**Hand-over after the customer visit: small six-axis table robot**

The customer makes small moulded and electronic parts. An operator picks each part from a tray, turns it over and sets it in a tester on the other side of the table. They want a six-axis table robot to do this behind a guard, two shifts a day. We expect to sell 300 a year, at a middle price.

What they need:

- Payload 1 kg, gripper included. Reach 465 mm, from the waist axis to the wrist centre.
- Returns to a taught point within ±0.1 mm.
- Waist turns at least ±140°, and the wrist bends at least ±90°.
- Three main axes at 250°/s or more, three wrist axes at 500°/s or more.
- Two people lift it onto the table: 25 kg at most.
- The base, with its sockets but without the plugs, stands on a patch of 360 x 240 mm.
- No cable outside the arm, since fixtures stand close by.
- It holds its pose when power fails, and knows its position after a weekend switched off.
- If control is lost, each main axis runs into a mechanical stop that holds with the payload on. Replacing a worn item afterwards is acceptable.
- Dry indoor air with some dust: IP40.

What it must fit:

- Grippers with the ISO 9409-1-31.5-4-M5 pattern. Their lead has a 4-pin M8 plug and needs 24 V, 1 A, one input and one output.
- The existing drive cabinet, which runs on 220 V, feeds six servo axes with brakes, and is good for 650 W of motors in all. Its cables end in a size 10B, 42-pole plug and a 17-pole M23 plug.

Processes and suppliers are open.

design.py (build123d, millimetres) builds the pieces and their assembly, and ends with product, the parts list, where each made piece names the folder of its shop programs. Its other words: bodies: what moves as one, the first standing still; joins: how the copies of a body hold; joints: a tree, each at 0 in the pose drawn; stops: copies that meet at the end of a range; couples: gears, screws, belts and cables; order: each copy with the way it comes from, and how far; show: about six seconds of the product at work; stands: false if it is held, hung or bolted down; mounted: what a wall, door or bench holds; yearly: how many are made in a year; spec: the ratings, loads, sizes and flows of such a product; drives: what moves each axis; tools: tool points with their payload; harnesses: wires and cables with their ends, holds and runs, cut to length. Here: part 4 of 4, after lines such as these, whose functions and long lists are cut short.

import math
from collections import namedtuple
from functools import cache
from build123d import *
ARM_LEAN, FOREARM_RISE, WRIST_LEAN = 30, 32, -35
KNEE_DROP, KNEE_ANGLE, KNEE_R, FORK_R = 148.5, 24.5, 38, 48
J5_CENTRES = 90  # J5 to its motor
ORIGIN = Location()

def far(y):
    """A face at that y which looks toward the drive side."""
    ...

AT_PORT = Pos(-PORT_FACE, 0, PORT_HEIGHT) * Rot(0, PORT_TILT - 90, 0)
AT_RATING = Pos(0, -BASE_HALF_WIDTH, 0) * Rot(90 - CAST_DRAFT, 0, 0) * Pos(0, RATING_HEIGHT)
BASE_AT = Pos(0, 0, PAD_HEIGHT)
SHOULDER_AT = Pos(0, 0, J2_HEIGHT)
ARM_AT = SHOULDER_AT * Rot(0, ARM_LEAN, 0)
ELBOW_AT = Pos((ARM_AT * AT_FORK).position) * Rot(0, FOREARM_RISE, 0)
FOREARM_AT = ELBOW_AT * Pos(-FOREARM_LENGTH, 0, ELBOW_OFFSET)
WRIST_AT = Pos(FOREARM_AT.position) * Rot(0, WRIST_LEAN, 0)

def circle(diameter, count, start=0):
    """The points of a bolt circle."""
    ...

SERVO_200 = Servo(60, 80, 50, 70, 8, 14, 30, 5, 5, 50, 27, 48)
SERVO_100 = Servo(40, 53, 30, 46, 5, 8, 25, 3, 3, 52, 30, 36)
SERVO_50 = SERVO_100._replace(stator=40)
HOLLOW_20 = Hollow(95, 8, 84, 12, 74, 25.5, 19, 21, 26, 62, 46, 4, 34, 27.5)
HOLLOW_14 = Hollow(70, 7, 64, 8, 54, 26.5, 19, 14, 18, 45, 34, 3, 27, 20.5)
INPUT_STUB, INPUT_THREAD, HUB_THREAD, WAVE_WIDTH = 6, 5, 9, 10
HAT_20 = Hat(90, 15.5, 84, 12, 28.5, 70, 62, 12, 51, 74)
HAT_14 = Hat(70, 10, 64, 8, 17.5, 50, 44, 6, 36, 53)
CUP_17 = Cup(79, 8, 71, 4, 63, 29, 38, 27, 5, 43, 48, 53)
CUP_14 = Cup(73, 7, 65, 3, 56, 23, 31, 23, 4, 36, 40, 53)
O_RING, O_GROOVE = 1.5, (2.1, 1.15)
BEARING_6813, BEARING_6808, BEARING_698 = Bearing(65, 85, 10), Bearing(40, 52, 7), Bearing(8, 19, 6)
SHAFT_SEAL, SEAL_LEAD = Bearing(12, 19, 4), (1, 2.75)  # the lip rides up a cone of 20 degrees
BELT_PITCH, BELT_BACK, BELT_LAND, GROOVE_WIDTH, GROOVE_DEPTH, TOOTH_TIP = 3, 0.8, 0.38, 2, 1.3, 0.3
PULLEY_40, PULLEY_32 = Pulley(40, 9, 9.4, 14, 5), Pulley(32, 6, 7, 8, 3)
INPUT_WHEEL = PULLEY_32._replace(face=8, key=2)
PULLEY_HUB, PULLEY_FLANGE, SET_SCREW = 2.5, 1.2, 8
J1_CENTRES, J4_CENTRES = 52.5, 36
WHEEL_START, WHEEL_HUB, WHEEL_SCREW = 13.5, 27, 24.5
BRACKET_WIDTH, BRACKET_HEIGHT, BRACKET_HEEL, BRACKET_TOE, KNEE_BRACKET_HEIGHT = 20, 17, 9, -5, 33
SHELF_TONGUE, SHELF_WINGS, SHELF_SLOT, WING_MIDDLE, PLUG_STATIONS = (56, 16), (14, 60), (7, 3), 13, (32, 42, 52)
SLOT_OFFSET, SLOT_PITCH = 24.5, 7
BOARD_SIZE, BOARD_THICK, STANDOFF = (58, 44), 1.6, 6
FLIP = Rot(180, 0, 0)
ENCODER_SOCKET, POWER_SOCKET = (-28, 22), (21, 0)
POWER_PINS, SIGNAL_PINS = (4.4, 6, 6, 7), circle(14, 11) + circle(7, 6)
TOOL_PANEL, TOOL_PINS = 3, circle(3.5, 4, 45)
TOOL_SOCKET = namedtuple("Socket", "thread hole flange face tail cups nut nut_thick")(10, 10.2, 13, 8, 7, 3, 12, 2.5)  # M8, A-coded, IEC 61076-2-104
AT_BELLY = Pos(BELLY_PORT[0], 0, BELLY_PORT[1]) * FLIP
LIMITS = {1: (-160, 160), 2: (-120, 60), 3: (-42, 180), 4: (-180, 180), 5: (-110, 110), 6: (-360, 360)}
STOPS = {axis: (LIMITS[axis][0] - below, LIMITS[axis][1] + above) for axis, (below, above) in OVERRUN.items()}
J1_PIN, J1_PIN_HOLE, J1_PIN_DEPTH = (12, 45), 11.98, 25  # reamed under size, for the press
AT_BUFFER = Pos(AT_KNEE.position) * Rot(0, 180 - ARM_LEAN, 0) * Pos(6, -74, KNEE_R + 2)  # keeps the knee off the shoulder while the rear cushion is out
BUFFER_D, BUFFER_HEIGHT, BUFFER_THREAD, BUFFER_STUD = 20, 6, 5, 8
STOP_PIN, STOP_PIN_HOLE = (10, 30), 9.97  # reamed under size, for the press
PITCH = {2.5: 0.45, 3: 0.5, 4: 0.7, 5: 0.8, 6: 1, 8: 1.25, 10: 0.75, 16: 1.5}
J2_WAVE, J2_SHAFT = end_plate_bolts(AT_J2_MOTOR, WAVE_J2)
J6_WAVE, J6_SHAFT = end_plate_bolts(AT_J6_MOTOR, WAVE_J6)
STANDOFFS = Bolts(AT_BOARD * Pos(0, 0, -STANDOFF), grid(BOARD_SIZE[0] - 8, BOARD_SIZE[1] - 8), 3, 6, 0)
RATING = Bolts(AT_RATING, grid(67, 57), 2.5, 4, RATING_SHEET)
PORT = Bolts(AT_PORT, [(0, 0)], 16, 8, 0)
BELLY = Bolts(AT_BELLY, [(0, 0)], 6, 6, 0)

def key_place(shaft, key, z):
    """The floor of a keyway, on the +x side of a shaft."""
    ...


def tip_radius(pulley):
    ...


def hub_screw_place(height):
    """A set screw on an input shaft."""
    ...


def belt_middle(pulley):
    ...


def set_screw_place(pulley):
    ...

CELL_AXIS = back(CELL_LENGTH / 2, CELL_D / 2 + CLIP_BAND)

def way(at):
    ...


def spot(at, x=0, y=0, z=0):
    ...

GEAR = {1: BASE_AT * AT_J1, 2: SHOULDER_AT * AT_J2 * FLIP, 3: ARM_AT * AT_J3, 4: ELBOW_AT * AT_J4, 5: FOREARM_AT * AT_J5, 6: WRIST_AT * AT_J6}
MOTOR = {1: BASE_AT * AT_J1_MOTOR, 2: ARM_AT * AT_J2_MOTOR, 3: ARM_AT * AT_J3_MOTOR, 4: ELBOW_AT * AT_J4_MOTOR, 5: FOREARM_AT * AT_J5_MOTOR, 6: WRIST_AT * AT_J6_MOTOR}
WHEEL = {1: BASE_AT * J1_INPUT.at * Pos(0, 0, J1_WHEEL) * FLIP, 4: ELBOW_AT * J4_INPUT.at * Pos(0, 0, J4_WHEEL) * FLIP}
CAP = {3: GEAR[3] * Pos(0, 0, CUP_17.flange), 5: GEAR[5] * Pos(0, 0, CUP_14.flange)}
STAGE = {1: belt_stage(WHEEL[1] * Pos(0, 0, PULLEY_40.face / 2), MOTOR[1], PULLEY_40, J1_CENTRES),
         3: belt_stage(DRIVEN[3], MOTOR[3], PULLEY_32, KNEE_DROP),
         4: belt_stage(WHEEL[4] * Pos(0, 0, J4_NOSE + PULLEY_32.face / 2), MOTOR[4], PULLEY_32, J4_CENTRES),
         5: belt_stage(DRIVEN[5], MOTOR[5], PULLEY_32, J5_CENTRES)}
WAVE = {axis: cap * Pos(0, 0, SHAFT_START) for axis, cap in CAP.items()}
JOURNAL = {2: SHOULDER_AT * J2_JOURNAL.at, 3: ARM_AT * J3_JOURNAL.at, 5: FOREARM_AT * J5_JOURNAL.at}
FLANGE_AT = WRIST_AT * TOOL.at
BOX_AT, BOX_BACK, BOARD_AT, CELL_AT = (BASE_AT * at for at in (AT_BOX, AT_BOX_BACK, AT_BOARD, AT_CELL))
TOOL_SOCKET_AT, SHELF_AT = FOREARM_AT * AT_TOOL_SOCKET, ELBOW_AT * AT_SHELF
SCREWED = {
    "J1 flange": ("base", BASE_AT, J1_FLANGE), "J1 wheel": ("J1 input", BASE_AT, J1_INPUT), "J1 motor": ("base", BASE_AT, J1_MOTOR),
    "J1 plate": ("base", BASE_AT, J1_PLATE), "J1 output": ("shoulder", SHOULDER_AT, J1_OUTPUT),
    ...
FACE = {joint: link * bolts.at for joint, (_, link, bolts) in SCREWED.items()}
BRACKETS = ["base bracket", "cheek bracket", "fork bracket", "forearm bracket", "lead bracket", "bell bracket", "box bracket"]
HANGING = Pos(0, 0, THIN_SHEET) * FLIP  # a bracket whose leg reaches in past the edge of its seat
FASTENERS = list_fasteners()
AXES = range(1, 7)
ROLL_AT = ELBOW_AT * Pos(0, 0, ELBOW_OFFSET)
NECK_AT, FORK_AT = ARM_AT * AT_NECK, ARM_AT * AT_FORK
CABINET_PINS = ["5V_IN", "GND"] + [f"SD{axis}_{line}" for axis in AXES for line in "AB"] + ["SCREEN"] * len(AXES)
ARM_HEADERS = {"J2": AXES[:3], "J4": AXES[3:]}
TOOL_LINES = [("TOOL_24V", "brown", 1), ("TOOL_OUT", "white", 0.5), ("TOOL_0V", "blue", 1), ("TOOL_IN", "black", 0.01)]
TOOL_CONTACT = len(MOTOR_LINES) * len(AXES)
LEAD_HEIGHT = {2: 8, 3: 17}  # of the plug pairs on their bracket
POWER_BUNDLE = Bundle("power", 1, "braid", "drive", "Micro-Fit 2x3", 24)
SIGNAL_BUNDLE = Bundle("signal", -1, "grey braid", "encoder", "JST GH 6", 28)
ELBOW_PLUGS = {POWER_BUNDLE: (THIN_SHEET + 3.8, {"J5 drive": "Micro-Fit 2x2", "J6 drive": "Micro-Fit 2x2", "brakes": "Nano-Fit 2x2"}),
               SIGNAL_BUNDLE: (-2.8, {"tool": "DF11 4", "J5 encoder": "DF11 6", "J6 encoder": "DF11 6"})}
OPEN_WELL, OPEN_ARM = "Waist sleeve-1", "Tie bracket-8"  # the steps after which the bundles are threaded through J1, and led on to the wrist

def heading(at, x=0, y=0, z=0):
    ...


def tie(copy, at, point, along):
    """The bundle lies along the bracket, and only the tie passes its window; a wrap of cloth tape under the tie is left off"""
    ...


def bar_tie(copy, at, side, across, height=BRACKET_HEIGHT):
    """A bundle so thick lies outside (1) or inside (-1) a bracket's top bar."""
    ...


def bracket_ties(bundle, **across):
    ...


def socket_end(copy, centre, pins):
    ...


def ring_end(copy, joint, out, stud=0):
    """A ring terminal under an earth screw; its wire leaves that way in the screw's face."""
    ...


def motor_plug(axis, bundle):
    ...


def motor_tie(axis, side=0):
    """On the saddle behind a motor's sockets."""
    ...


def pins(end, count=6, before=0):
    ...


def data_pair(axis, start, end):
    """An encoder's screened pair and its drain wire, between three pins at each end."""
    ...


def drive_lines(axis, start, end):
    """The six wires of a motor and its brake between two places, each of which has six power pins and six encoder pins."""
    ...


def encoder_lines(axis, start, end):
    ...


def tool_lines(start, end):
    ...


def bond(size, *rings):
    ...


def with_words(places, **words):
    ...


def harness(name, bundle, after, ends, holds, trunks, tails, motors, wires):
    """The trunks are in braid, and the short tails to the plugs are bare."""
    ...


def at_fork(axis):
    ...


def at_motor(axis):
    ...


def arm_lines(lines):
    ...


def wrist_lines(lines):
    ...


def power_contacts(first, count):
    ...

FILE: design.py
def fork_plugs(bundle, side, *axes):
    """Under the arm's cable cover the J2 and J3 motors' leads plug in; the pairs' ties are left off"""
    at, (plug, x, lift) = FACE["lead bracket"], ("Micro-Fit 2x3", -7, 0.5) if bundle == POWER_BUNDLE else ("DF11 6", 4.5, -1)
    return {f"J{axis} {bundle.end}": {"on": "Tie bracket-5", "by": plug, "at": spot(at, BRACKET_HEEL + x, 0, LEAD_HEIGHT[axis] + lift), "out": heading(at, y=side), "row": heading(at, x=1), "keyed": "colour"}
            for axis in axes}


def fork_tails(bundle, tail, x, reach):
    return [["fork", tail, spot(FACE["lead bracket"], x, reach, height), f"J{axis} {bundle.end}"] for axis, height in LEAD_HEIGHT.items()]


def elbow_plugs(bundle, side):
    """Under the tail cap the wrist's bundles plug into the arm's; the pairs' ties are left off"""
    height, row = ELBOW_PLUGS[bundle]
    return {end: {"on": "Plug bracket-1", "by": plug, "at": spot(SHELF_AT, x, 0, height), "out": (0, side, 0), "row": heading(SHELF_AT, x=1), "keyed": "colour"}
            for (end, plug), x in zip(row.items(), PLUG_STATIONS)}


def mating(bundle, plugs):
    return {end: {**plug, "mates": f"Arm {bundle.name}.{end}"} for end, plug in plugs.items()}


def base_tie(bundle, across):
    return tie("Tie bracket-1", FACE["base bracket"], (BRACKET_HEEL + across / 2, -7 * bundle.side, 11), (0, 0, 1))


def neck_tie(bundle, across):
    return bar_tie("Knee bracket-1", FACE["knee bracket"] * HANGING, -bundle.side, across, KNEE_BRACKET_HEIGHT)


def wing_tie(bundle, side):
    return tie("Plug bracket-1", SHELF_AT, (WING_MIDDLE, side * (SLOT_OFFSET + bundle.side * SLOT_PITCH / 2), -3.1), (-side, 0, 0))


def shelf_tails(bundle, side):
    """From a wing of the plug bracket to three plugs; the power bundle's bond goes to the earth screw."""
    if bundle == SIGNAL_BUNDLE:
        return [["elbow", tail, end] for end, tail in zip(elbow_plugs(bundle, side), (30, 38, 47))]
    return [["elbow", 48, spot(SHELF_AT, 23, side * 16, -10), spot(SHELF_AT, 9, side * 11, -10), "elbow earth"], *[["elbow", tail, end] for end, tail in zip(elbow_plugs(bundle, side), (35, 44, 54))]]


def arm_power():
    bundle = POWER_BUNDLE
    rings = {"base earth": ring_end("Base-1", "earth", (0, -1), 1), "shoulder earth": ring_end("Shoulder-1", "shoulder earth", (0, 1)),
             "arm earth": ring_end("Upper arm-1", "arm earth", (1, 0.2)), "elbow earth": ring_end("Elbow-1", "elbow earth", (0.4, -1))}
    ends = {"power": power_contacts(0, TOOL_CONTACT), **with_words({**fork_plugs(bundle, 1, 2, 3), **elbow_plugs(bundle, -1), **rings}, after=OPEN_ARM)}
    holds = {"base": base_tie(bundle, 9), **bracket_ties(bundle, bell=4, cheek=8), **with_words({"neck": neck_tie(bundle, 8), **bracket_ties(bundle, fork=8), "elbow": wing_tie(bundle, -1)}, after=OPEN_ARM)}
    trunks = [
        ["power", 200, spot(BASE_AT, 135, 14, 98), spot(BASE_AT, 128, 6, 74), spot(BASE_AT, 154, 14, 52), spot(BASE_AT, 140, 14, 30), "base"],
        ["base", 118, spot(BASE_AT, 70, -2, 30), "bell", 85, spot(BASE_AT, -36, -42, 20), "motor 1"],
        ["base", 355, spot(BASE_AT, 28, 4, 54), spot(BASE_AT, 4, 0, 100), spot(BASE_AT, 4, 0, 180), spot(SHOULDER_AT, 4, -30, -84), spot(SHOULDER_AT, 2, -72, -92), "cheek"],
        ["cheek", 200, spot(SHOULDER_AT, -2, -88, -16), spot(NECK_AT, 2, -64, 16), spot(NECK_AT, 2, -46, 55), "neck"],
        ["neck", 126, spot(FORK_AT, 19, -45, -154), spot(FORK_AT, 18, -65, -137), spot(FORK_AT, 3, -80, -112), "fork"],
        ["fork", 172, spot(FORK_AT, 2, -90, -25), spot(FORK_AT, 2, -62, 4), spot(ELBOW_AT, 2, -32, 14), "elbow"],
        ["elbow", 80, spot(ROLL_AT, 60, -14, -2), "motor 4"],
    ]
    tails = [["base earth", 70, spot(BASE_AT, 108, 32, 42), spot(BASE_AT, 120, 20, 36), "base"], ["cheek", 66, spot(SHOULDER_AT, 14, -99, -34), "shoulder earth"], ["arm earth", 55, "fork"],
             *fork_tails(bundle, 42, -6, 19), *shelf_tails(bundle, -1)]
    return harness("Arm", bundle, OPEN_WELL, ends, holds, trunks, tails, (1, 4), arm_lines(drive_lines) + bond("0.75 mm2", *rings))


def arm_signal():
    bundle = SIGNAL_BUNDLE
    headers = {f"board {header}": {"board": "Encoder board-1", "ref": header, "keyed": "colour", "fitted_in_place": True} for header in ARM_HEADERS}
    ends = {"supply": power_contacts(TOOL_CONTACT, len(TOOL_LINES)), **headers, **with_words({**fork_plugs(bundle, 1, 2, 3), **elbow_plugs(bundle, -1)}, after=OPEN_ARM)}
    holds = {"base": base_tie(bundle, 7), **bracket_ties(bundle, bell=3.5, cheek=7), **with_words({"neck": neck_tie(bundle, 7), **bracket_ties(bundle, fork=7), "elbow": wing_tie(bundle, -1)}, after=OPEN_ARM)}
    trunks = [
        ["supply", 220, spot(BASE_AT, 148, 12, 128), spot(BASE_AT, 140, 0, 100), spot(BASE_AT, 156, 0, 50), spot(BASE_AT, 140, -2, 28), "base"],
        *[[header, 110, spot(BASE_AT, 136, y, 78), "base"] for header, y in zip(headers, (-14, -6))],
        ["base", 108, spot(BASE_AT, 70, -14, 38), "bell", 90, spot(BASE_AT, -42, -46, 20), "motor 1"],
        ["base", 358, spot(BASE_AT, 28, -6, 46), spot(BASE_AT, 0, -5, 100), spot(BASE_AT, -4, -3, 180), spot(SHOULDER_AT, -6, -30, -84), spot(SHOULDER_AT, -9, -72, -92), "cheek"],
        ["cheek", 198, spot(SHOULDER_AT, -12, -88, -12), spot(NECK_AT, -8, -64, 16), spot(NECK_AT, -6, -44, 55), "neck"],
        ["neck", 116, spot(FORK_AT, 10, -45, -147), spot(FORK_AT, 6, -65, -133), spot(FORK_AT, -10, -84, -112), "fork"],
        ["fork", 186, spot(FORK_AT, -8, -90, -25), spot(FORK_AT, -4, -62, -2), spot(ELBOW_AT, 4, -30, 6), "elbow"],
        ["elbow", 70, spot(ROLL_AT, 60, -18, -2), "motor 4"],
    ]
    tails = fork_tails(bundle, 76, -4, 26) + shelf_tails(bundle, -1)
    return harness("Arm", bundle, OPEN_WELL, ends, holds, trunks, tails, (1, 4), arm_lines(encoder_lines) + tool_lines("supply", "tool"))


def motor_lead(axis, holds, route):
    """The J2 and J3 motors' sockets lie out of a finger's reach, so their leads are plugged and tied on the bench, and go in with them."""
    at, on_bench = FACE["lead bracket"], {"after": servo(axis)[0]}
    holds = {**holds, "split": {"at": spot(at, 7, -34, LEAD_HEIGHT[axis]), "along": heading(at, y=1), "body": "upper arm"}, "motor": {**motor_tie(axis), **on_bench}}
    ends, runs = {}, [{"via": ["motor", *route, "split"], "cover": "braid"}]
    for bundle in (POWER_BUNDLE, SIGNAL_BUNDLE):
        ends |= {**mating(bundle, fork_plugs(bundle, -1, axis)), f"{bundle.end}{axis}": {**motor_plug(axis, bundle), **on_bench}}
        runs += [["split", bundle.tail + 4, f"J{axis} {bundle.end}"], ["motor", bundle.tail, f"{bundle.end}{axis}"]]
    supply, ground, *data, cell, drain = encoder_lines(axis, at_fork, at_motor)
    pair = data_pair(axis, *zip(*(wire[1:3] for wire in (*data, drain))))
    return {"name": f"J{axis} lead", "after": f"@J{axis} drive", "ends": ends, "holds": holds, "runs": runs, "wires": [*drive_lines(axis, at_fork, at_motor), supply, ground, cell], "cables": [pair]}


def motor_leads():
    knee = tie("Knee bracket-1", FACE["knee bracket"] * HANGING, (BRACKET_HEEL, 0, KNEE_BRACKET_HEIGHT + 3), (0, 1, 0))
    return [motor_lead(2, {"knee": knee}, [78, spot(NECK_AT, 8, -34, 55), "knee", 90, spot(FORK_AT, 25, -42, -146), spot(FORK_AT, 26, -72, -135)]),
            motor_lead(3, {}, [140, spot(FORK_AT, -2, -40, -126), spot(FORK_AT, 0, -78, -138), spot(FORK_AT, 15, -90, -130)])]


def wrist_plugs(bundle):
    """The wrist's bundles pass the J4 sleeve from the forearm with their crimped contacts bare, and get these housings in the elbow; they are unpinned to take the forearm off."""
    return with_words(mating(bundle, elbow_plugs(bundle, 1)), fitted_in_place=True)


def wrist_ties(bundle):
    return {"elbow": wing_tie(bundle, 1), "bay": bar_tie("Tie bracket-8", FACE["bay bracket"] * HANGING, bundle.side, 5.4), **bracket_ties(bundle, forearm=4.2)}


def over_roll(bundle, length, *bend):
    """The two bundles keep to opposite sides of the J4 sleeve; the power bundle takes the outside of the bend into the bay."""
    sleeve = [(x, 2 * bundle.side, 2 * bundle.side) for x in (-20, -60, -100)]
    return ["elbow", length, *[spot(ROLL_AT, *point) for point in (*sleeve, *bend)], "bay"]


def wrist_power():
    bundle = POWER_BUNDLE
    rings = {"elbow earth": ring_end("Elbow-1", "elbow earth", (-0.4, -1), 1), "forearm earth": ring_end("Forearm-1", "forearm earth", (1, 0)),
             "wrist earth": ring_end("Wrist-1", "wrist earth", (-0.1, -1))}
    trunks = [
        over_roll(bundle, 230, (-126, -6, -8), (-134, -20, -20), (-134, -40, -21)),
        ["bay", 95, spot(FOREARM_AT, 104, -50, 20), spot(FOREARM_AT, 94, -35, 26), "motor 5"],
        ["bay", 85, spot(FOREARM_AT, 102, -60, 15), spot(FOREARM_AT, 82, -72, 5), "forearm"],
        ["forearm", 150, spot(FOREARM_AT, 25, -84, 2), spot(FOREARM_AT, 2, -76, 2), spot(FOREARM_AT, 2, -50, 0), spot(WRIST_AT, 2, -32, -8), "motor 6"],
    ]
    tails = [*shelf_tails(bundle, 1), ["bay", 70, spot(FOREARM_AT, 100, -60, 20), "forearm earth"], ["motor 6", 66, spot(WRIST_AT, 18, -24, 34), "wrist earth"]]
    bonds = bond("AWG22", "elbow earth", "forearm earth") + bond("AWG24", "forearm earth", "wrist earth")  # finer, as they are twisted more
    return harness("Wrist", bundle, OPEN_ARM, {**wrist_plugs(bundle), **rings}, wrist_ties(bundle), trunks, tails, AXES[4:], wrist_lines(drive_lines) + bonds)


def wrist_signal():
    bundle, cups = SIGNAL_BUNDLE, TOOL_SOCKET_AT * Pos(0, 0, -TOOL_SOCKET.tail - TOOL_SOCKET.cups)
    gripper = {"on": "Tool socket-1", "by": "solder", "at": spot(cups), "out": heading(cups, z=-1), "pins": {str(n): spot(cups, *pin) for n, pin in enumerate(TOOL_PINS, 1)}}
    trunks = [
        over_roll(bundle, 219, (-118, -9, -9), (-125, -20, -18), (-126, -40, -19)),
        ["bay", 106, spot(FOREARM_AT, 106, -52, 24), spot(FOREARM_AT, 88, -35, 26), "motor 5"],
        ["bay", 96, spot(FOREARM_AT, 104, -62, 18), spot(FOREARM_AT, 82, -74, 0), "forearm"],
        ["forearm", 142, spot(FOREARM_AT, 25, -84, -5), spot(FOREARM_AT, -2, -76, -3), spot(FOREARM_AT, -2, -50, -3), spot(WRIST_AT, -3, -32, -8), "motor 6"],
    ]
    tails = [*shelf_tails(bundle, 1), ["bay", 32, "gripper"]]
    return harness("Wrist", bundle, OPEN_ARM, {**wrist_plugs(bundle), "gripper": gripper}, wrist_ties(bundle), trunks, tails, AXES[4:], wrist_lines(encoder_lines) + tool_lines("tool", "gripper"))


def box_harnesses():
    """Each has a loop, so that the box or the power socket comes 130 mm off; the power bundle goes taut first, and the earth last."""
    screens = CABINET_PINS.index("SCREEN")  # at the socket, two drain wires share a cup
    return [
        {"name": "Encoder inlet", "after": "Encoder socket-1",  # soldered and tied in the box on the bench
         "ends": {"socket": socket_end("Encoder socket-1", ENCODER_SOCKET, SIGNAL_PINS), "board": {"board": "Encoder board-1", "ref": "J1", "after": "@box", "fitted_in_place": True}},
         "holds": {"box": bar_tie("Tie bracket-7", FACE["box bracket"], 1, 6.4)},
         "runs": [["socket", 66, spot(BASE_AT, 146, -28, 92), "box"],
                  {"via": ["box", 215, spot(BASE_AT, 140, -24, 32), spot(BASE_AT, 120, -32, 60), spot(BASE_AT, 138, -24, 118), "board"], "cover": "braid"}],
         "wires": [[net, f"socket.{pin}", f"board.{pin}", f"AWG26 {colour} PTFE", 0.6] for pin, (net, colour) in enumerate(zip(CABINET_PINS, ("orange", "grey")), 1)],
         "cables": [data_pair(axis, pins("socket", 2, 2 * axis) + pins("socket", 1, screens + (axis - 1) // 2), pins("board", 2, 2 * axis) + pins("board", 1, screens + axis - 1)) for axis in AXES]},
        {"name": "Earth", "after": OPEN_ARM,
         "ends": {"socket": socket_end("Power socket-1", (POWER_SOCKET[0] - 10, 27), [(0, 0)]), "stud": ring_end("Base-1", "earth", (0, -1))},
         "runs": [["socket", 250, spot(BASE_AT, 146, -6, 132), spot(BASE_AT, 126, -34, 110), spot(BASE_AT, 146, -36, 56), spot(BASE_AT, 115, -30, 36), "stud"]],
         "wires": [["PE", "socket.1", "stud.1", "1.5 mm2 green-yellow"]]},
        {"name": "Cell", "after": "Power socket-1",
         "ends": {"cell": {"on": "Backup cell-1", "by": "lead", "at": spot(CELL_AT * CELL_AXIS), "out": way(CELL_AT * CELL_AXIS)}, "board": {"board": "Encoder board-1", "ref": "J3"}},
         "runs": [{"via": ["cell", 175, spot(BASE_AT, 150, 38, 124), spot(BASE_AT, 156, 38, 68), spot(BASE_AT, 144, 32, 72), spot(BASE_AT, 132, 26, 108), "board"], "cover": "twisted"}],
         "wires": [["CELL", "cell.1", "board.1", "AWG26 red", 0.001], ["GND", "cell.2", "board.2", "AWG26 black", 0.001]]},
    ]


def made(name, material, finish):
    return {name: {"folder": name.lower().replace(" ", "_"), "material": material, "finish": finish}}


def bought(name, material, finish, grams, **more):
    return {"bought": name, "material": material, "finish": finish, "grams": grams, **more}


def threads(points, size, start, end, male=False):
    return [{"male": male, "d": size, "pitch": PITCH[size], "from": [x, y, start], "to": [x, y, end]} for x, y in points]

SERVO_PARTS = {"stator": ("electrical steel", "black paint"), "rotor": ("steel", "bright steel"), "brake": ("steel", "aluminium"), "encoder": ("PBT", "black plastic")}


def servo_pieces(watts, torque, size, grams):
    name = f"AC servo motor {size.side} mm frame, 220 V {watts} W, {torque} N m, 3000 rpm (6000 top), with shaft seal, key, 24 V spring brake and 17-bit absolute encoder"
    pieces = {f"Servo {watts} W {part}": bought(name, *look, mass) for (part, look), mass in zip(SERVO_PARTS.items(), grams)}
    pieces[f"Servo {watts} W rotor"]["threads"] = threads([(0, 0)], size.end_thread, size.shaft_length, size.shaft_length - 2 * size.end_thread)
    return pieces


def reducer_parts(axis):
    return [f"J{axis} {part}" for part in (("reducer housing", "reducer output") if axis in WHEEL else ("circular spline", "flexspline")) + ("wave generator",)]


def reducer_pieces(axis, kind, grams, tapped):
    name = f"strain wave reducer, {kind}, with crossed roller output bearing and lip seal"
    return {part: bought(name, "alloy steel", finish, mass, threads=holes_in_it)
            for part, finish, mass, holes_in_it in zip(reducer_parts(axis), ("blackened steel", "grey steel", "bright steel"), grams, tapped)}


def hollow_threads(unit):
    end = -unit.depth - INPUT_STUB
    return [], threads(circle(unit.hub_circle, 8), unit.hub_thread, unit.face, unit.face - HUB_THREAD), threads(circle(unit.input_circle, 6), 3, end, end + INPUT_THREAD)


def cross_thread(inside, outside, z):
    return [{"male": False, "d": 3, "pitch": PITCH[3], "from": [0, outside, z], "to": [0, inside, z]}]


def hat_threads(unit, plate):
    return threads(circle(unit.hub_circle, unit.hub_bolts), 3, unit.length, unit.length - HUB_THREAD), [], threads(plate.points, plate.size, 0, -plate.length)


def cup_threads(unit):
    bore = INPUT_WHEEL.bore / 2
    return [], threads(circle(unit.hub_circle, 6), unit.hub_thread, -unit.nose, HUB_THREAD - unit.nose), cross_thread(bore, bore + SET_SCREW, WAVE_WIDTH / 4)


def pulley_piece(pulley, grams):
    return bought(f"timing pulley HTD 3M, {pulley.teeth} teeth, {pulley.belt} mm belt, bore {pulley.bore} with keyway", "aluminium 6061", "aluminium", grams,
                  threads=cross_thread(pulley.bore / 2, tip_radius(pulley), belt_middle(pulley)))


def belt_piece(pulley, centres, grams):
    length = round(2 * centres + pulley.teeth * BELT_PITCH)
    return bought(f"timing belt round-tooth 3 mm, {pulley.belt} wide, endless, {length} long, {length // BELT_PITCH} teeth", "rubber", "black rubber", grams, flexible=True)


def bearing_pieces(number, bearing, grams):
    name = f"sealed ball bearing {number}-2RS, {bearing.bore} x {bearing.outside} x {bearing.width}"
    return {f"Bearing {number} {race}": bought(name, "bearing steel", "bright steel", round(grams * share)) for race, share in (("inner", 0.35), ("outer", 0.65))}


def copies(piece, *numbers):
    return [f"{piece}-{n}" for n in numbers]


def ones(*pieces):
    return [f"{piece}-1" for piece in pieces]


def servo(axis, *parts):
    watts, number = {1: (200, 1), 2: (200, 2), 3: (100, 1), 4: (50, 1), 5: (50, 2), 6: (50, 3)}[axis]
    return [f"Servo {watts} W {part}-{number}" for part in parts or SERVO_PARTS]


def servo_case(axis):
    return servo(axis, "stator", "brake", "encoder")


def races(number, copy):
    return [f"Bearing {number} {race}-{copy}" for race in ("inner", "outer")]


GREEN, BLACK = "#9bd412 paint", "#26272a paint"
PIECES = {
    **made("Base", "aluminium A356", BLACK), **made("Connector box", "aluminium A356", BLACK),
    **made("Shoulder", "aluminium A356", GREEN), **made("Upper arm", "aluminium A356", GREEN), **made("Elbow", "aluminium A356", GREEN),
    **made("Forearm", "aluminium A356", GREEN), **made("Wrist", "aluminium A356", GREEN),
    **made("Nose plate", "aluminium 6061-T6", "black anodised"), **made("Tool flange", "aluminium 7075-T6", "black anodised"),
    **made("Shoulder cover", "ABS", "#2b2c2f plastic"), **made("Arm cable cover", "ABS", "#2b2c2f plastic"), **made("Arm belt cover", "ABS", "#2b2c2f plastic"),
    **made("Forearm cover", "ABS", "#2b2c2f plastic"), **made("Tail cap", "ABS", "#9bd412 plastic"), **made("Access plug", "TPU", "#9bd412 plastic"),
    **made("Waist cushion", "TPU", "#8fc41a plastic"), **made("Arm stop sleeve", "TPU", "#8fc41a plastic"), **made("Stop pad", "TPU", "#8fc41a plastic"),
    **made("Front cushion", "TPU", "#8fc41a plastic"), **made("Rear cushion", "TPU", "#8fc41a plastic"), **made("Cell hatch", "aluminium 5052-H32", BLACK),
    **made("Shoulder gasket", "foam", "black rubber"), **made("Arm gasket", "foam", "black rubber"),
    **made("Forearm gasket", "foam", "black rubber"), **made("Box gasket", "foam", "black rubber"),
    **made("Bottom plate", "steel DC01", "blackened steel"), **made("Rating plate", "aluminium 5052-H32", "dark grey anodised"),
    **made("Cable hood", "aluminium 1050-H14", "dark grey paint"), **made("Tie bracket", "steel DC01", "zinc steel"), **made("Grease cap", "mild steel S235", "zinc steel"),
    **made("Knee bracket", "steel DC01", "zinc steel"), **made("Plug bracket", "steel DC01", "zinc steel"),
    **made("Shoulder end plate", "steel DC01", "zinc steel"), **made("Wrist end plate", "steel DC01", "zinc steel"),
    **made("Waist motor plate", "mild steel S235", "zinc steel"), **made("Elbow motor plate", "mild steel S235", "zinc steel"),
    **made("Roll motor plate", "mild steel S235", "zinc steel"), **made("Wrist motor plate", "mild steel S235", "zinc steel"),
    **made("Motor adapter", "aluminium 7075-T6", "aluminium"), **made("Elbow input cap", "aluminium 6061-T6", "aluminium"), **made("Wrist input cap", "aluminium 6061-T6", "aluminium"),
    **made("Waist wheel", "aluminium 7075-T6", "aluminium"), **made("Roll wheel", "aluminium 7075-T6", "aluminium"),
    **made("Input wheel", "aluminium 7075-T6", "aluminium"), **made("Bearing spacer", "aluminium 6061-T6", "aluminium"),
    **made("Shoulder journal", "steel C45", "blackened steel"), **made("Fork journal", "steel C45", "blackened steel"), **made("Input shaft", "steel C45", "bright steel"),
    **made("Waist sleeve", "acetal (POM)", "white plastic"), **made("Roll sleeve", "acetal (POM)", "white plastic"),
    **made("Journal liner", "acetal (POM)", "white plastic"), **made("Shoulder liner", "acetal (POM)", "white plastic"),
    **servo_pieces(200, 0.64, SERVO_200, (600, 190, 350, 60)), **servo_pieces(100, 0.32, SERVO_100, (310, 80, 190, 40)), **servo_pieces(50, 0.16, SERVO_50, (220, 60, 190, 40)),
    **reducer_pieces(1, "hollow unit 20, 80 to 1, 34 N m, bore 21", (938, 276, 120), hollow_threads(HOLLOW_20)),
    **reducer_pieces(2, "hat unit 20, 100 to 1, 40 N m", (350, 350, 110), hat_threads(HAT_20, J2_WAVE)),
    **reducer_pieces(3, "cup unit 17, 80 to 1, 22 N m", (460, 150, 70), cup_threads(CUP_17)),
    **reducer_pieces(4, "hollow unit 14, 50 to 1, 5.4 N m, bore 14", (500, 140, 70), hollow_threads(HOLLOW_14)),
    **reducer_pieces(5, "short cup unit 14, 50 to 1, 5.4 N m", (360, 80, 50), cup_threads(CUP_14)),
    **reducer_pieces(6, "flat hat unit 14, 50 to 1, 3.7 N m", (120, 160, 50), hat_threads(HAT_14, J6_WAVE)),
    "Pulley 40": pulley_piece(PULLEY_40, 31), "Pulley 32": pulley_piece(PULLEY_32, 17),
    "J1 belt": belt_piece(PULLEY_40, J1_CENTRES, 4.4), "J3 belt": belt_piece(PULLEY_32, KNEE_DROP, 5.2),
    "J4 belt": belt_piece(PULLEY_32, J4_CENTRES, 2.2), "J5 belt": belt_piece(PULLEY_32, J5_CENTRES, 3.6),
    **bearing_pieces(6813, BEARING_6813, 125), **bearing_pieces(6808, BEARING_6808, 33),
    "Bearing 698 inner": {"bought": "BEARING 698"}, "Bearing 698 outer": {"bought": "BEARING 698"},  # shielded, 2Z
    "Shaft seal": bought("rotary shaft seal {} x {} x {}, type A, nbr".format(*SHAFT_SEAL), "rubber", "black rubber", 1.6),
    "Large O ring": {"bought": f"ORING {HAT_20.seal}x{O_RING}"}, "Small O ring": {"bought": f"ORING {HAT_14.seal}x{O_RING}"},
    "Key": bought("parallel key DIN 6885 A 2 x 2 x 8", "steel C45", "bright steel", 0.24),
    "Circlip": bought("bore circlip DIN 472 19 x 1, groove 20 x 1.1", "spring steel", "blackened steel", 0.8, flexible=True),
    "Stop pin": bought("hardened pull dowel pin {} m6 x {}, steel, ISO 8735".format(*STOP_PIN), "hardened steel, 60 HRC", "ground steel", 16.2),
    "Waist stop pin": bought("hardened pull dowel pin {} m6 x {} with air flat, steel, ISO 8735".format(*J1_PIN), "hardened steel, 60 HRC", "ground steel", 37.2),
    "Belly plug": {"bought": f"ISO4026 M{BELLY.size}x{BELLY.length}"},
    "Tool socket": bought("circular connector M8 A, 4 pins, panel, rear mount, 30 V, 3 A", "brass", "nickel", 5.8, threads=threads([(0, 0)], TOOL_SOCKET.thread, 0, TOOL_SOCKET.face, True)),
    "Socket nut": bought("panel nut M10x0.75", "brass", "nickel", 1, threads=threads([(0, 0)], TOOL_SOCKET.thread, 0, TOOL_SOCKET.nut_thick)),
    "Stop buffer": bought(f"polyurethane stop buffer {BUFFER_D} x {BUFFER_HEIGHT} with M5 x 8 steel stud", "polyurethane", "#8fc41a plastic", 3.5, threads=threads([(0, 0)], BUFFER_THREAD, 0, -BUFFER_STUD, True)),
    "Port plug": bought("blanking screw plug M16x1.5, hexagon socket", "PA6", "black plastic", 4, threads=threads([(0, 0)], PORT.size, 0, -PORT.length, True)),
    "Power socket": bought("heavy-duty connector, bulkhead housing 10B with 42-pole crimp insert and earth, 250 V 10 A", "aluminium", "grey paint", 150),
    "Encoder socket": bought("M23 flange socket, 17-pole, solder cups", "brass", "nickel", 45),
    **made("Encoder board", "FR4", "green plastic"),
    "Standoff": bought("hexagon standoff M3 x 6, male and female", "brass", "brass", 1.5, threads=threads([(0, 0)], 3, 0, -STANDOFFS.length, True) + threads([(0, 0)], 3, STANDOFF, 1.5)),
    "Backup cell": bought("primary lithium cell ER14505, 3.6 V 2.4 Ah, with leads", "steel", "purple plastic", 19),
    "Cell clip": bought("nylon P-clip 14.3", "PA6", "white plastic", 1),
    "Set screw": {"bought": f"ISO4026 M3x{SET_SCREW}"}, "Button screw": {"bought": f"ISO7380 M2.5x{RATING.length}", "finish": "blackened steel"},
    "Washer M4": {"bought": "ISO7089 M4"}, "Washer M5": {"bought": "ISO7089 M5"},
    "Spring washer M4": bought("spring lock washer DIN 127 B M4", "spring steel", "zinc steel", 0.2), "Spring washer M5": bought("spring lock washer DIN 127 B M5", "spring steel", "zinc steel", 0.4),
    **{f.piece: {"bought": f.piece.replace("Screw", "ISO4762"), "finish": "zinc steel"} for f in FASTENERS if f.piece.startswith("Screw")},
}

BODIES = {
    "base": ones("Base"),
    "shoulder": ones("Shoulder", "J1 reducer output", "Waist sleeve", "Cable hood", "J2 flexspline", "Grease cap", "Large O ring", "Shoulder journal", "Shoulder liner",
                     "Bearing 6813 inner", "Waist cushion", "Front cushion", "Rear cushion")
    + copies("Shoulder cover", 1, 2) + copies("Shoulder gasket", 1, 2) + ["Tie bracket-2"],
    "upper arm": ones("Upper arm", "Motor adapter", "J2 circular spline", "Bearing 6813 outer", "J3 circular spline", "Elbow input cap", "Small O ring", "Circlip", "Elbow motor plate",
                      "J3 belt", "Fork journal", "Journal liner", "Bearing 6808 inner", "Arm cable cover", "Arm belt cover", "Bearing spacer", "Shaft seal", "Stop buffer", "Arm stop sleeve", "Stop pin", "Knee bracket")
    + servo_case(2) + servo_case(3) + copies("Bearing 698 outer", 1, 2) + copies("Arm gasket", 1, 2) + copies("Tie bracket", 3, 5),
    "elbow": ones("Elbow", "J3 flexspline", "Bearing 6808 outer", "J4 reducer housing", "Roll motor plate", "J4 belt", "Tail cap", "Plug bracket", "Belly plug")
    + servo_case(4) + copies("Stop pad", 1, 2),
    "forearm": ones("Forearm", "J4 reducer output", "Roll sleeve", "Access plug", "J5 circular spline", "Wrist input cap", "Wrist motor plate", "J5 belt", "Tool socket", "Socket nut")
    + servo_case(5) + copies("Bearing 698 outer", 3, 4) + copies("Forearm cover", 1, 2) + copies("Forearm gasket", 1, 2) + copies("Tie bracket", 4, 8)
    + ["Small O ring-2", "Circlip-2", "Bearing spacer-2", "Shaft seal-2", "Fork journal-2", "Journal liner-2", "Bearing 6808 inner-2"],
    "wrist": ones("Wrist", "J5 flexspline", "Nose plate", "J6 flexspline") + servo_case(6) + ["Bearing 6808 outer-2", "Small O ring-3"],
    "flange": ones("Tool flange", "J6 circular spline"),
    "J1 input": ones("J1 wave generator", "Waist wheel"),
    "J3 input": ones("J3 wave generator", "Input shaft", "Input wheel") + copies("Key", 1, 2) + copies("Bearing 698 inner", 1, 2) + copies("Set screw", 4, 7),
    "J4 input": ones("J4 wave generator", "Roll wheel"),
    "J5 input": ["J5 wave generator-1", "Input shaft-2", "Input wheel-2"] + copies("Key", 3, 4) + copies("Bearing 698 inner", 3, 4) + copies("Set screw", 5, 8),
    "J1 rotor": servo(1, "rotor") + ["Pulley 40-1", "Set screw-6"],
    "J2 rotor": servo(2, "rotor") + ones("J2 wave generator", "Shoulder end plate"),
    "J3 rotor": servo(3, "rotor") + ["Pulley 32-1", "Set screw-1"],
    "J4 rotor": servo(4, "rotor") + ["Pulley 32-2", "Set screw-2"],
    "J5 rotor": servo(5, "rotor") + ["Pulley 32-3", "Set screw-3"],
    "J6 rotor": servo(6, "rotor") + ones("J6 wave generator", "Wrist end plate"),
}

DRAWN = {1: 0, 2: ARM_LEAN, 3: FOREARM_RISE - ARM_LEAN, 5: 90 + WRIST_LEAN - FOREARM_RISE}


def hinge(name, on, moves, at, travel=None, drawn=0):
    joint = {"name": name, "type": "hinge", "on": on, "moves": moves, "at": spot(at), "axis": way(at)}
    return {**joint, "range": [end - drawn for end in travel]} if travel else joint


def end_stop(axis, end, *between):
    """The two copies that meet past a joint's lower (0) or upper (1) limit."""
    return {"joint": f"J{axis}", "at": STOPS[axis][end] - DRAWN[axis], "between": list(between)}


def gearing(axis, follower, ratio):
    return {"follows": follower, "drive": f"J{axis}", "ratio": ratio, "between": ones(*reducer_parts(axis)[:0:-1]), "unit": True}


def belting(axis, driving, driven):
    return {"follows": f"J{axis} motor", "drive": f"J{axis} input", "between": [driving, driven], "belt": f"J{axis} belt-1"}


def put(names, at, travel=40):
    """A step: these copies come in against the z of that place."""
    return {"put": [names] if isinstance(names, str) else names, "from": way(at), "travel": travel}


def moves(link, *steps):
    return [tuple(Vector(spot(link, *step)) - link.position) for step in steps]


def screw_down(joint, travel=35):
    lots = [[f.name for f in FASTENERS if f.joint == joint and f.piece.startswith(kind)] for kind in ("Washer", "Spring", "Screw")]
    return [put(names, FACE[joint], travel) for names in lots if names]


def fit(name, joint, travel=40):
    return [put(name, FACE[joint], travel), *screw_down(joint)]


def group(name, first, *steps):
    return {"group": name, "steps": [{"put": first}, *steps]}


def hollow_gear_steps(axis, wheel):
    name = f"J{axis} gear"
    return [group(name, ones(*reducer_parts(axis)), *fit(wheel, f"J{axis} wheel")), *fit(f"@{name}", f"J{axis} flange", 80)]


def motor_group(axis, plate, pulley, number):
    size = PULLEY_40 if axis == 1 else PULLEY_32
    return group(f"J{axis} drive", servo(axis), put(plate, MOTOR[axis]), *screw_down(f"J{axis} motor", 110),
                 put(pulley, MOTOR[axis]), put(f"Set screw-{number}", STAGE[axis].pulley * set_screw_place(size), 20))


def wave_steps(axis, plate):
    return [put(f"J{axis} wave generator-1", MOTOR[axis]), *fit(plate, f"J{axis} wave"), *screw_down(f"J{axis} shaft")]


def belt_steps(axis):
    """The belt goes on both wheels while the plate is loose; a spring balance then draws the motor back (J1 130 N, J3 65 N, J4 and J5 35 N), and the plate's screws are tightened.
    The J4 belt rides in on its motor's pulley and up the cone of the roll wheel, and the balance hooks on the motor's shaft through the belly port."""
    return [{"put": [f"J{axis} belt-1"], "in_place": "threaded"}, *screw_down(f"J{axis} plate", 120)]


def cup_gear_steps(axis, cap, n):
    inside, outside = CAP[axis] * FLIP, CAP[axis]
    keyway = outside * key_place(INPUT_WHEEL.bore, INPUT_WHEEL.key, 0)
    return [put(ones(*reducer_parts(axis)[:2]), outside, 60), put(f"Small O ring-{n}", outside),
            group(f"J{axis} cap", [cap], put(races(698, 2 * n), inside), put(f"Bearing spacer-{n}", inside), put(races(698, 2 * n - 1), inside), put(f"Circlip-{n}", inside),
                  put(f"Shaft seal-{n}", inside), put(f"Input shaft-{n}", inside, 50), put(f"Key-{2 * n - 1}", keyway), {"put": [f"Key-{2 * n}"], "path": moves(outside, (2, 0, 0), (0, 0, 20))},
                  put(f"Input wheel-{n}", outside), put(f"Set screw-{n + 3}", outside * hub_screw_place(WHEEL_SCREW)),
                  put(f"J{axis} wave generator-1", inside), put(f"Set screw-{n + 6}", WAVE[axis] * hub_screw_place(WAVE_WIDTH / 4))),
            *fit(f"@J{axis} cap", f"J{axis} flange"), *screw_down(f"J{axis} output", 150),
            *fit(f"Fork journal-{n}", f"J{axis} journal", 50), put(f"Journal liner-{n}", JOURNAL[axis])]


def bracket_steps(*joints):
    return [step for joint in joints for step in fit(f"Tie bracket-{BRACKETS.index(joint) + 1}", joint)]


def cover_steps(joint, gasket_copy, cover_copy):
    return [put(gasket_copy, FACE[joint]), *fit(cover_copy, joint)]


ORDER = [
    {"put": ["Base-1"]}, *hollow_gear_steps(1, "Waist wheel-1"), put("Waist stop pin-1", ORIGIN),
    motor_group(1, "Waist motor plate-1", "Pulley 40-1", 6), put("@J1 drive", FACE["J1 plate"], 150), *belt_steps(1),
    put(copies("Standoff", 1, 2, 3, 4), BOX_AT), *fit("Encoder board-1", "board"),
    group("shoulder", ["Shoulder-1"], put("Waist cushion-1", FLIP)), put("@shoulder", ORIGIN),
    *screw_down("J1 output", 60), *bracket_steps("base bracket", "bell bracket", "cheek bracket"), put("Waist sleeve-1", ORIGIN, 120),
    # both bundles go down the open well with their contacts bare; their other ends hang at the cheek until the links are on
    *fit("Cable hood-1", "hood"), put(ones("Front cushion", "Rear cushion"), ORIGIN, 10), *screw_down("front cushion"), *screw_down("rear cushion"),
    group("upper arm", ["Upper arm-1"], *fit("Motor adapter-1", "J2 adapter"), *screw_down("J2 stop"), put("Arm stop sleeve-1", FACE["J2 stop"]), put("Stop buffer-1", ARM_AT * AT_BUFFER),
          *fit("Knee bracket-1", "knee bracket", 60), *bracket_steps("fork bracket", "lead bracket")),
    put("@upper arm", ARM_AT, 140), put(ones(*reducer_parts(2)[:2]), FACE["J2 flange"]), put("Large O ring-1", FACE["J2 flange"]), *fit("Grease cap-1", "J2 flange"),
    *screw_down("J2 output", 170), group("J2 drive", servo(2), *wave_steps(2, "Shoulder end plate-1")), put("@J2 drive", JOURNAL[2], 180), *screw_down("J2 motor", 160),
    group("J2 idler", ["Shoulder journal-1"], put(races(6813, 1), JOURNAL[2] * FLIP)), *fit("@J2 idler", "J2 journal"), put("Shoulder liner-1", JOURNAL[2]),
    group("elbow", ["Elbow-1"], put(races(6808, 1), JOURNAL[3]), put(copies("Stop pad", 1, 2), JOURNAL[3])), put("@elbow", ORIGIN, 150),
    put("Stop pin-1", JOURNAL[3], 50), *cup_gear_steps(3, "Elbow input cap-1", 1),
    motor_group(3, "Elbow motor plate-1", "Pulley 32-1", 1), put("@J3 drive", MOTOR[3], 130), *belt_steps(3),
    *hollow_gear_steps(4, "Roll wheel-1"), motor_group(4, "Roll motor plate-1", "Pulley 32-2", 2),
    {"put": ["@J4 drive"], "path": moves(ELBOW_AT, (14, 0, 0), (0, 0, 3), (12, 0, 0), (0, 0, 7), (90, 0, 0))}, *belt_steps(4),
    put("Belly plug-1", ELBOW_AT * AT_BELLY, 20), *fit("Plug bracket-1", "plug bracket", 60),
    put("Forearm-1", GEAR[4]), *screw_down("J4 output", 130), put("Roll sleeve-1", GEAR[4], 190), put("Access plug-1", GEAR[4]),
    group("wrist", ["Wrist-1"], put(races(6808, 2), JOURNAL[5])), put("@wrist", GEAR[4], 100), *cup_gear_steps(5, "Wrist input cap-1", 2),
    {"put": ["Tool socket-1"], "path": moves(FOREARM_AT, (0, 0, -25), (0, -50, 0))}, put("Socket nut-1", TOOL_SOCKET_AT),
    *bracket_steps("forearm bracket"), *fit("Tie bracket-8", "bay bracket"),
    *[step for joint in SCREWED if joint.endswith("earth") for step in screw_down(joint)],
    motor_group(5, "Wrist motor plate-1", "Pulley 32-3", 3), put("@J5 drive", MOTOR[5], 110), *belt_steps(5),
    group("J6 drive", servo(6), put("Nose plate-1", WRIST_AT), *screw_down("J6 motor", 100), *wave_steps(6, "Wrist end plate-1"),
          put("Small O ring-3", WRIST_AT), *fit(ones(*reducer_parts(6)[:2]), "J6 flange")),
    *fit("@J6 drive", "nose", 110), *fit("Tool flange-1", "J6 output"),
    put("Box gasket-1", BOX_AT), group("box", ["Connector box-1"], *bracket_steps("box bracket"), *fit("Encoder socket-1", "signal")), *fit("@box", "box"), *fit("Power socket-1", "power", 100),
    group("cell", ["Cell clip-1"], put("Backup cell-1", CELL_AT * CELL_AXIS)), group("hatch", ["Cell hatch-1"], *fit("@cell", "cell")), *fit("@hatch", "hatch"),
    *fit("Bottom plate-1", "bottom"), put("Port plug-1", AT_PORT), put("Rating plate-1", AT_RATING), put(copies("Button screw", 1, 2, 3, 4), AT_RATING),
    *cover_steps("cheek 1", "Shoulder gasket-1", "Shoulder cover-1"), *cover_steps("cheek 2", "Shoulder gasket-2", "Shoulder cover-2"),
    *cover_steps("fork 1", "Arm gasket-1", "Arm cable cover-1"), *cover_steps("fork 2", "Arm gasket-2", "Arm belt cover-1"), *fit("Tail cap-1", "tail"),
    *cover_steps("forearm 1", "Forearm gasket-1", "Forearm cover-1"), *cover_steps("forearm 2", "Forearm gasket-2", "Forearm cover-2"),
]

# At each joint: rated and peak N m, the lesser of the reducer's rating and the motor's torque x ratio x 0.75; degrees a second
RATINGS = {1: (34, 74, 324), 2: (40, 82, 297), 3: (19, 43, 337), 4: (5.4, 18, 562), 5: (5.4, 18, 600), 6: (3.7, 12, 600)}
CARRIER = {1: "base", 2: "upper arm", 3: "upper arm", 4: "elbow", 5: "forearm", 6: "wrist"}

product = {
    "name": "Six-axis table robot, 465 mm reach, 1 kg",
    "yearly": 300,
    "pieces": PIECES,
    "bodies": {body: names + [f.name for f in FASTENERS if f.body == body] for body, names in BODIES.items()},
    "joins": [
        # each of these six also snaps behind its wall with a bead
        ["Waist sleeve-1", "Shoulder-1", "press"], ["Roll sleeve-1", "Forearm-1", "press"], ["Access plug-1", "Forearm-1", "press"],
        ["Shoulder liner-1", "Shoulder journal-1", "press"], ["Journal liner-1", "Fork journal-1", "press"], ["Journal liner-2", "Fork journal-2", "press"],
        ["Waist stop pin-1", "Base-1", "press"], ["Waist cushion-1", "Shoulder-1", "press"], ["Arm stop sleeve-1", "Screw M8x12-1", "press"],
        ["Stop pin-1", "Upper arm-1", "press"], ["Stop pad-1", "Elbow-1", "press"], ["Stop pad-2", "Elbow-1", "press"],
        ["Shaft seal-1", "Elbow input cap-1", "press"], ["Shaft seal-2", "Wrist input cap-1", "press"],
        ["Bearing 6813 inner-1", "Shoulder journal-1", "press"],
        ["Bearing 6808 outer-1", "Elbow-1", "press"], ["Bearing 6808 outer-2", "Wrist-1", "press"],
        ["Backup cell-1", "Cell clip-1", "clamp"],
    ],
    # The ranges are the controller's limits. J1, J2, J3 and J5 have end stops beyond them; the two roll axes are limited by the controller alone
    # The controller also keeps the forearm off the base (J2 near -120)
    "joints": [
        hinge("J1", "base", "shoulder", GEAR[1], LIMITS[1]),
        hinge("J2", "shoulder", "upper arm", SHOULDER_AT * far(0), LIMITS[2], DRAWN[2]),
        hinge("J3", "upper arm", "elbow", ELBOW_AT * far(0), LIMITS[3], DRAWN[3]),
        hinge("J4", "elbow", "forearm", GEAR[4], LIMITS[4]),
        hinge("J5", "forearm", "wrist", FOREARM_AT * far(0), LIMITS[5], DRAWN[5]),
        hinge("J6", "wrist", "flange", GEAR[6], LIMITS[6]),
        *[hinge(f"J{axis} input", CARRIER[axis], f"J{axis} input", GEAR[axis]) for axis in STAGE],
        *[hinge(f"J{axis} motor", CARRIER[axis], f"J{axis} rotor", MOTOR[axis]) for axis in MOTOR],
    ],
    "stops": [
        *[end_stop(1, end, "Waist cushion-1", "Waist stop pin-1") for end in (0, 1)], end_stop(2, 0, "Arm stop sleeve-1", "Front cushion-1"), end_stop(2, 1, "Upper arm-1", "Rear cushion-1"),
        *[end_stop(3, end, f"Stop pad-{end + 1}", "Stop pin-1") for end in (0, 1)], *[end_stop(5, end, "Wrist-1", "Access plug-1") for end in (0, 1)],
    ],
    # The reducers are greased; O-rings and shaft seals close their open sides, and flange sealant the metal faces of J2's adapter and J6's plate and flange
    "couples": [
        gearing(1, "J1 input", -80), gearing(2, "J2 motor", 100), gearing(3, "J3 input", -80), gearing(4, "J4 input", -50), gearing(5, "J5 input", -50),
        {**gearing(6, "J6 motor", 51), "between": ones("J6 wave generator", "J6 circular spline")},
        belting(1, "Pulley 40-1", "Waist wheel-1"), belting(3, "Pulley 32-1", "Input wheel-1"), belting(4, "Pulley 32-2", "Roll wheel-1"), belting(5, "Pulley 32-3", "Input wheel-2"),
    ],
    "drives": [{"joint": f"J{axis}", "by": servo(axis, "stator", "rotor"), "rated": rated, "peak": peak, "speed": speed, "brake": True} for axis, (rated, peak, speed) in RATINGS.items()],
    "tools": [{"on": "Tool flange-1", "at": spot(FLANGE_AT), "payload_kg": 1}],
    "harnesses": [arm_power(), arm_signal(), *motor_leads(), wrist_power(), wrist_signal(), *box_harnesses()],
    "order": ORDER,
    "show": [
        {"move": {"J1": -70, "J2": -65, "J3": -7, "J5": -73}, "seconds": 1.2},
        {"move": {"J2": -85, "J3": -10, "J5": -50}, "seconds": 0.6},
        {"move": {"J2": -45, "J3": 10, "J5": -85, "J6": 90}, "seconds": 0.7},
        {"move": {"J1": 15, "J3": 30, "J4": 120, "J6": 200}, "seconds": 1},
        {"move": {"J1": 100, "J2": -65, "J3": -7, "J4": 0, "J5": -73, "J6": -180}, "seconds": 1.2},
        {"move": {"J2": -85, "J3": -10, "J5": -50}, "seconds": 0.6},
        {"move": {"J1": 0, "J2": 0, "J3": 0, "J5": 0, "J6": 0}, "seconds": 1.2},
    ],
    "stands": False,
    "mounted": ["Base-1"],
    "spec": {"grams": 21000, "volts": 220, "watts": 650, "ip": 40, "mates": [["Tool flange-1", "PCD 31.5"]]},
}
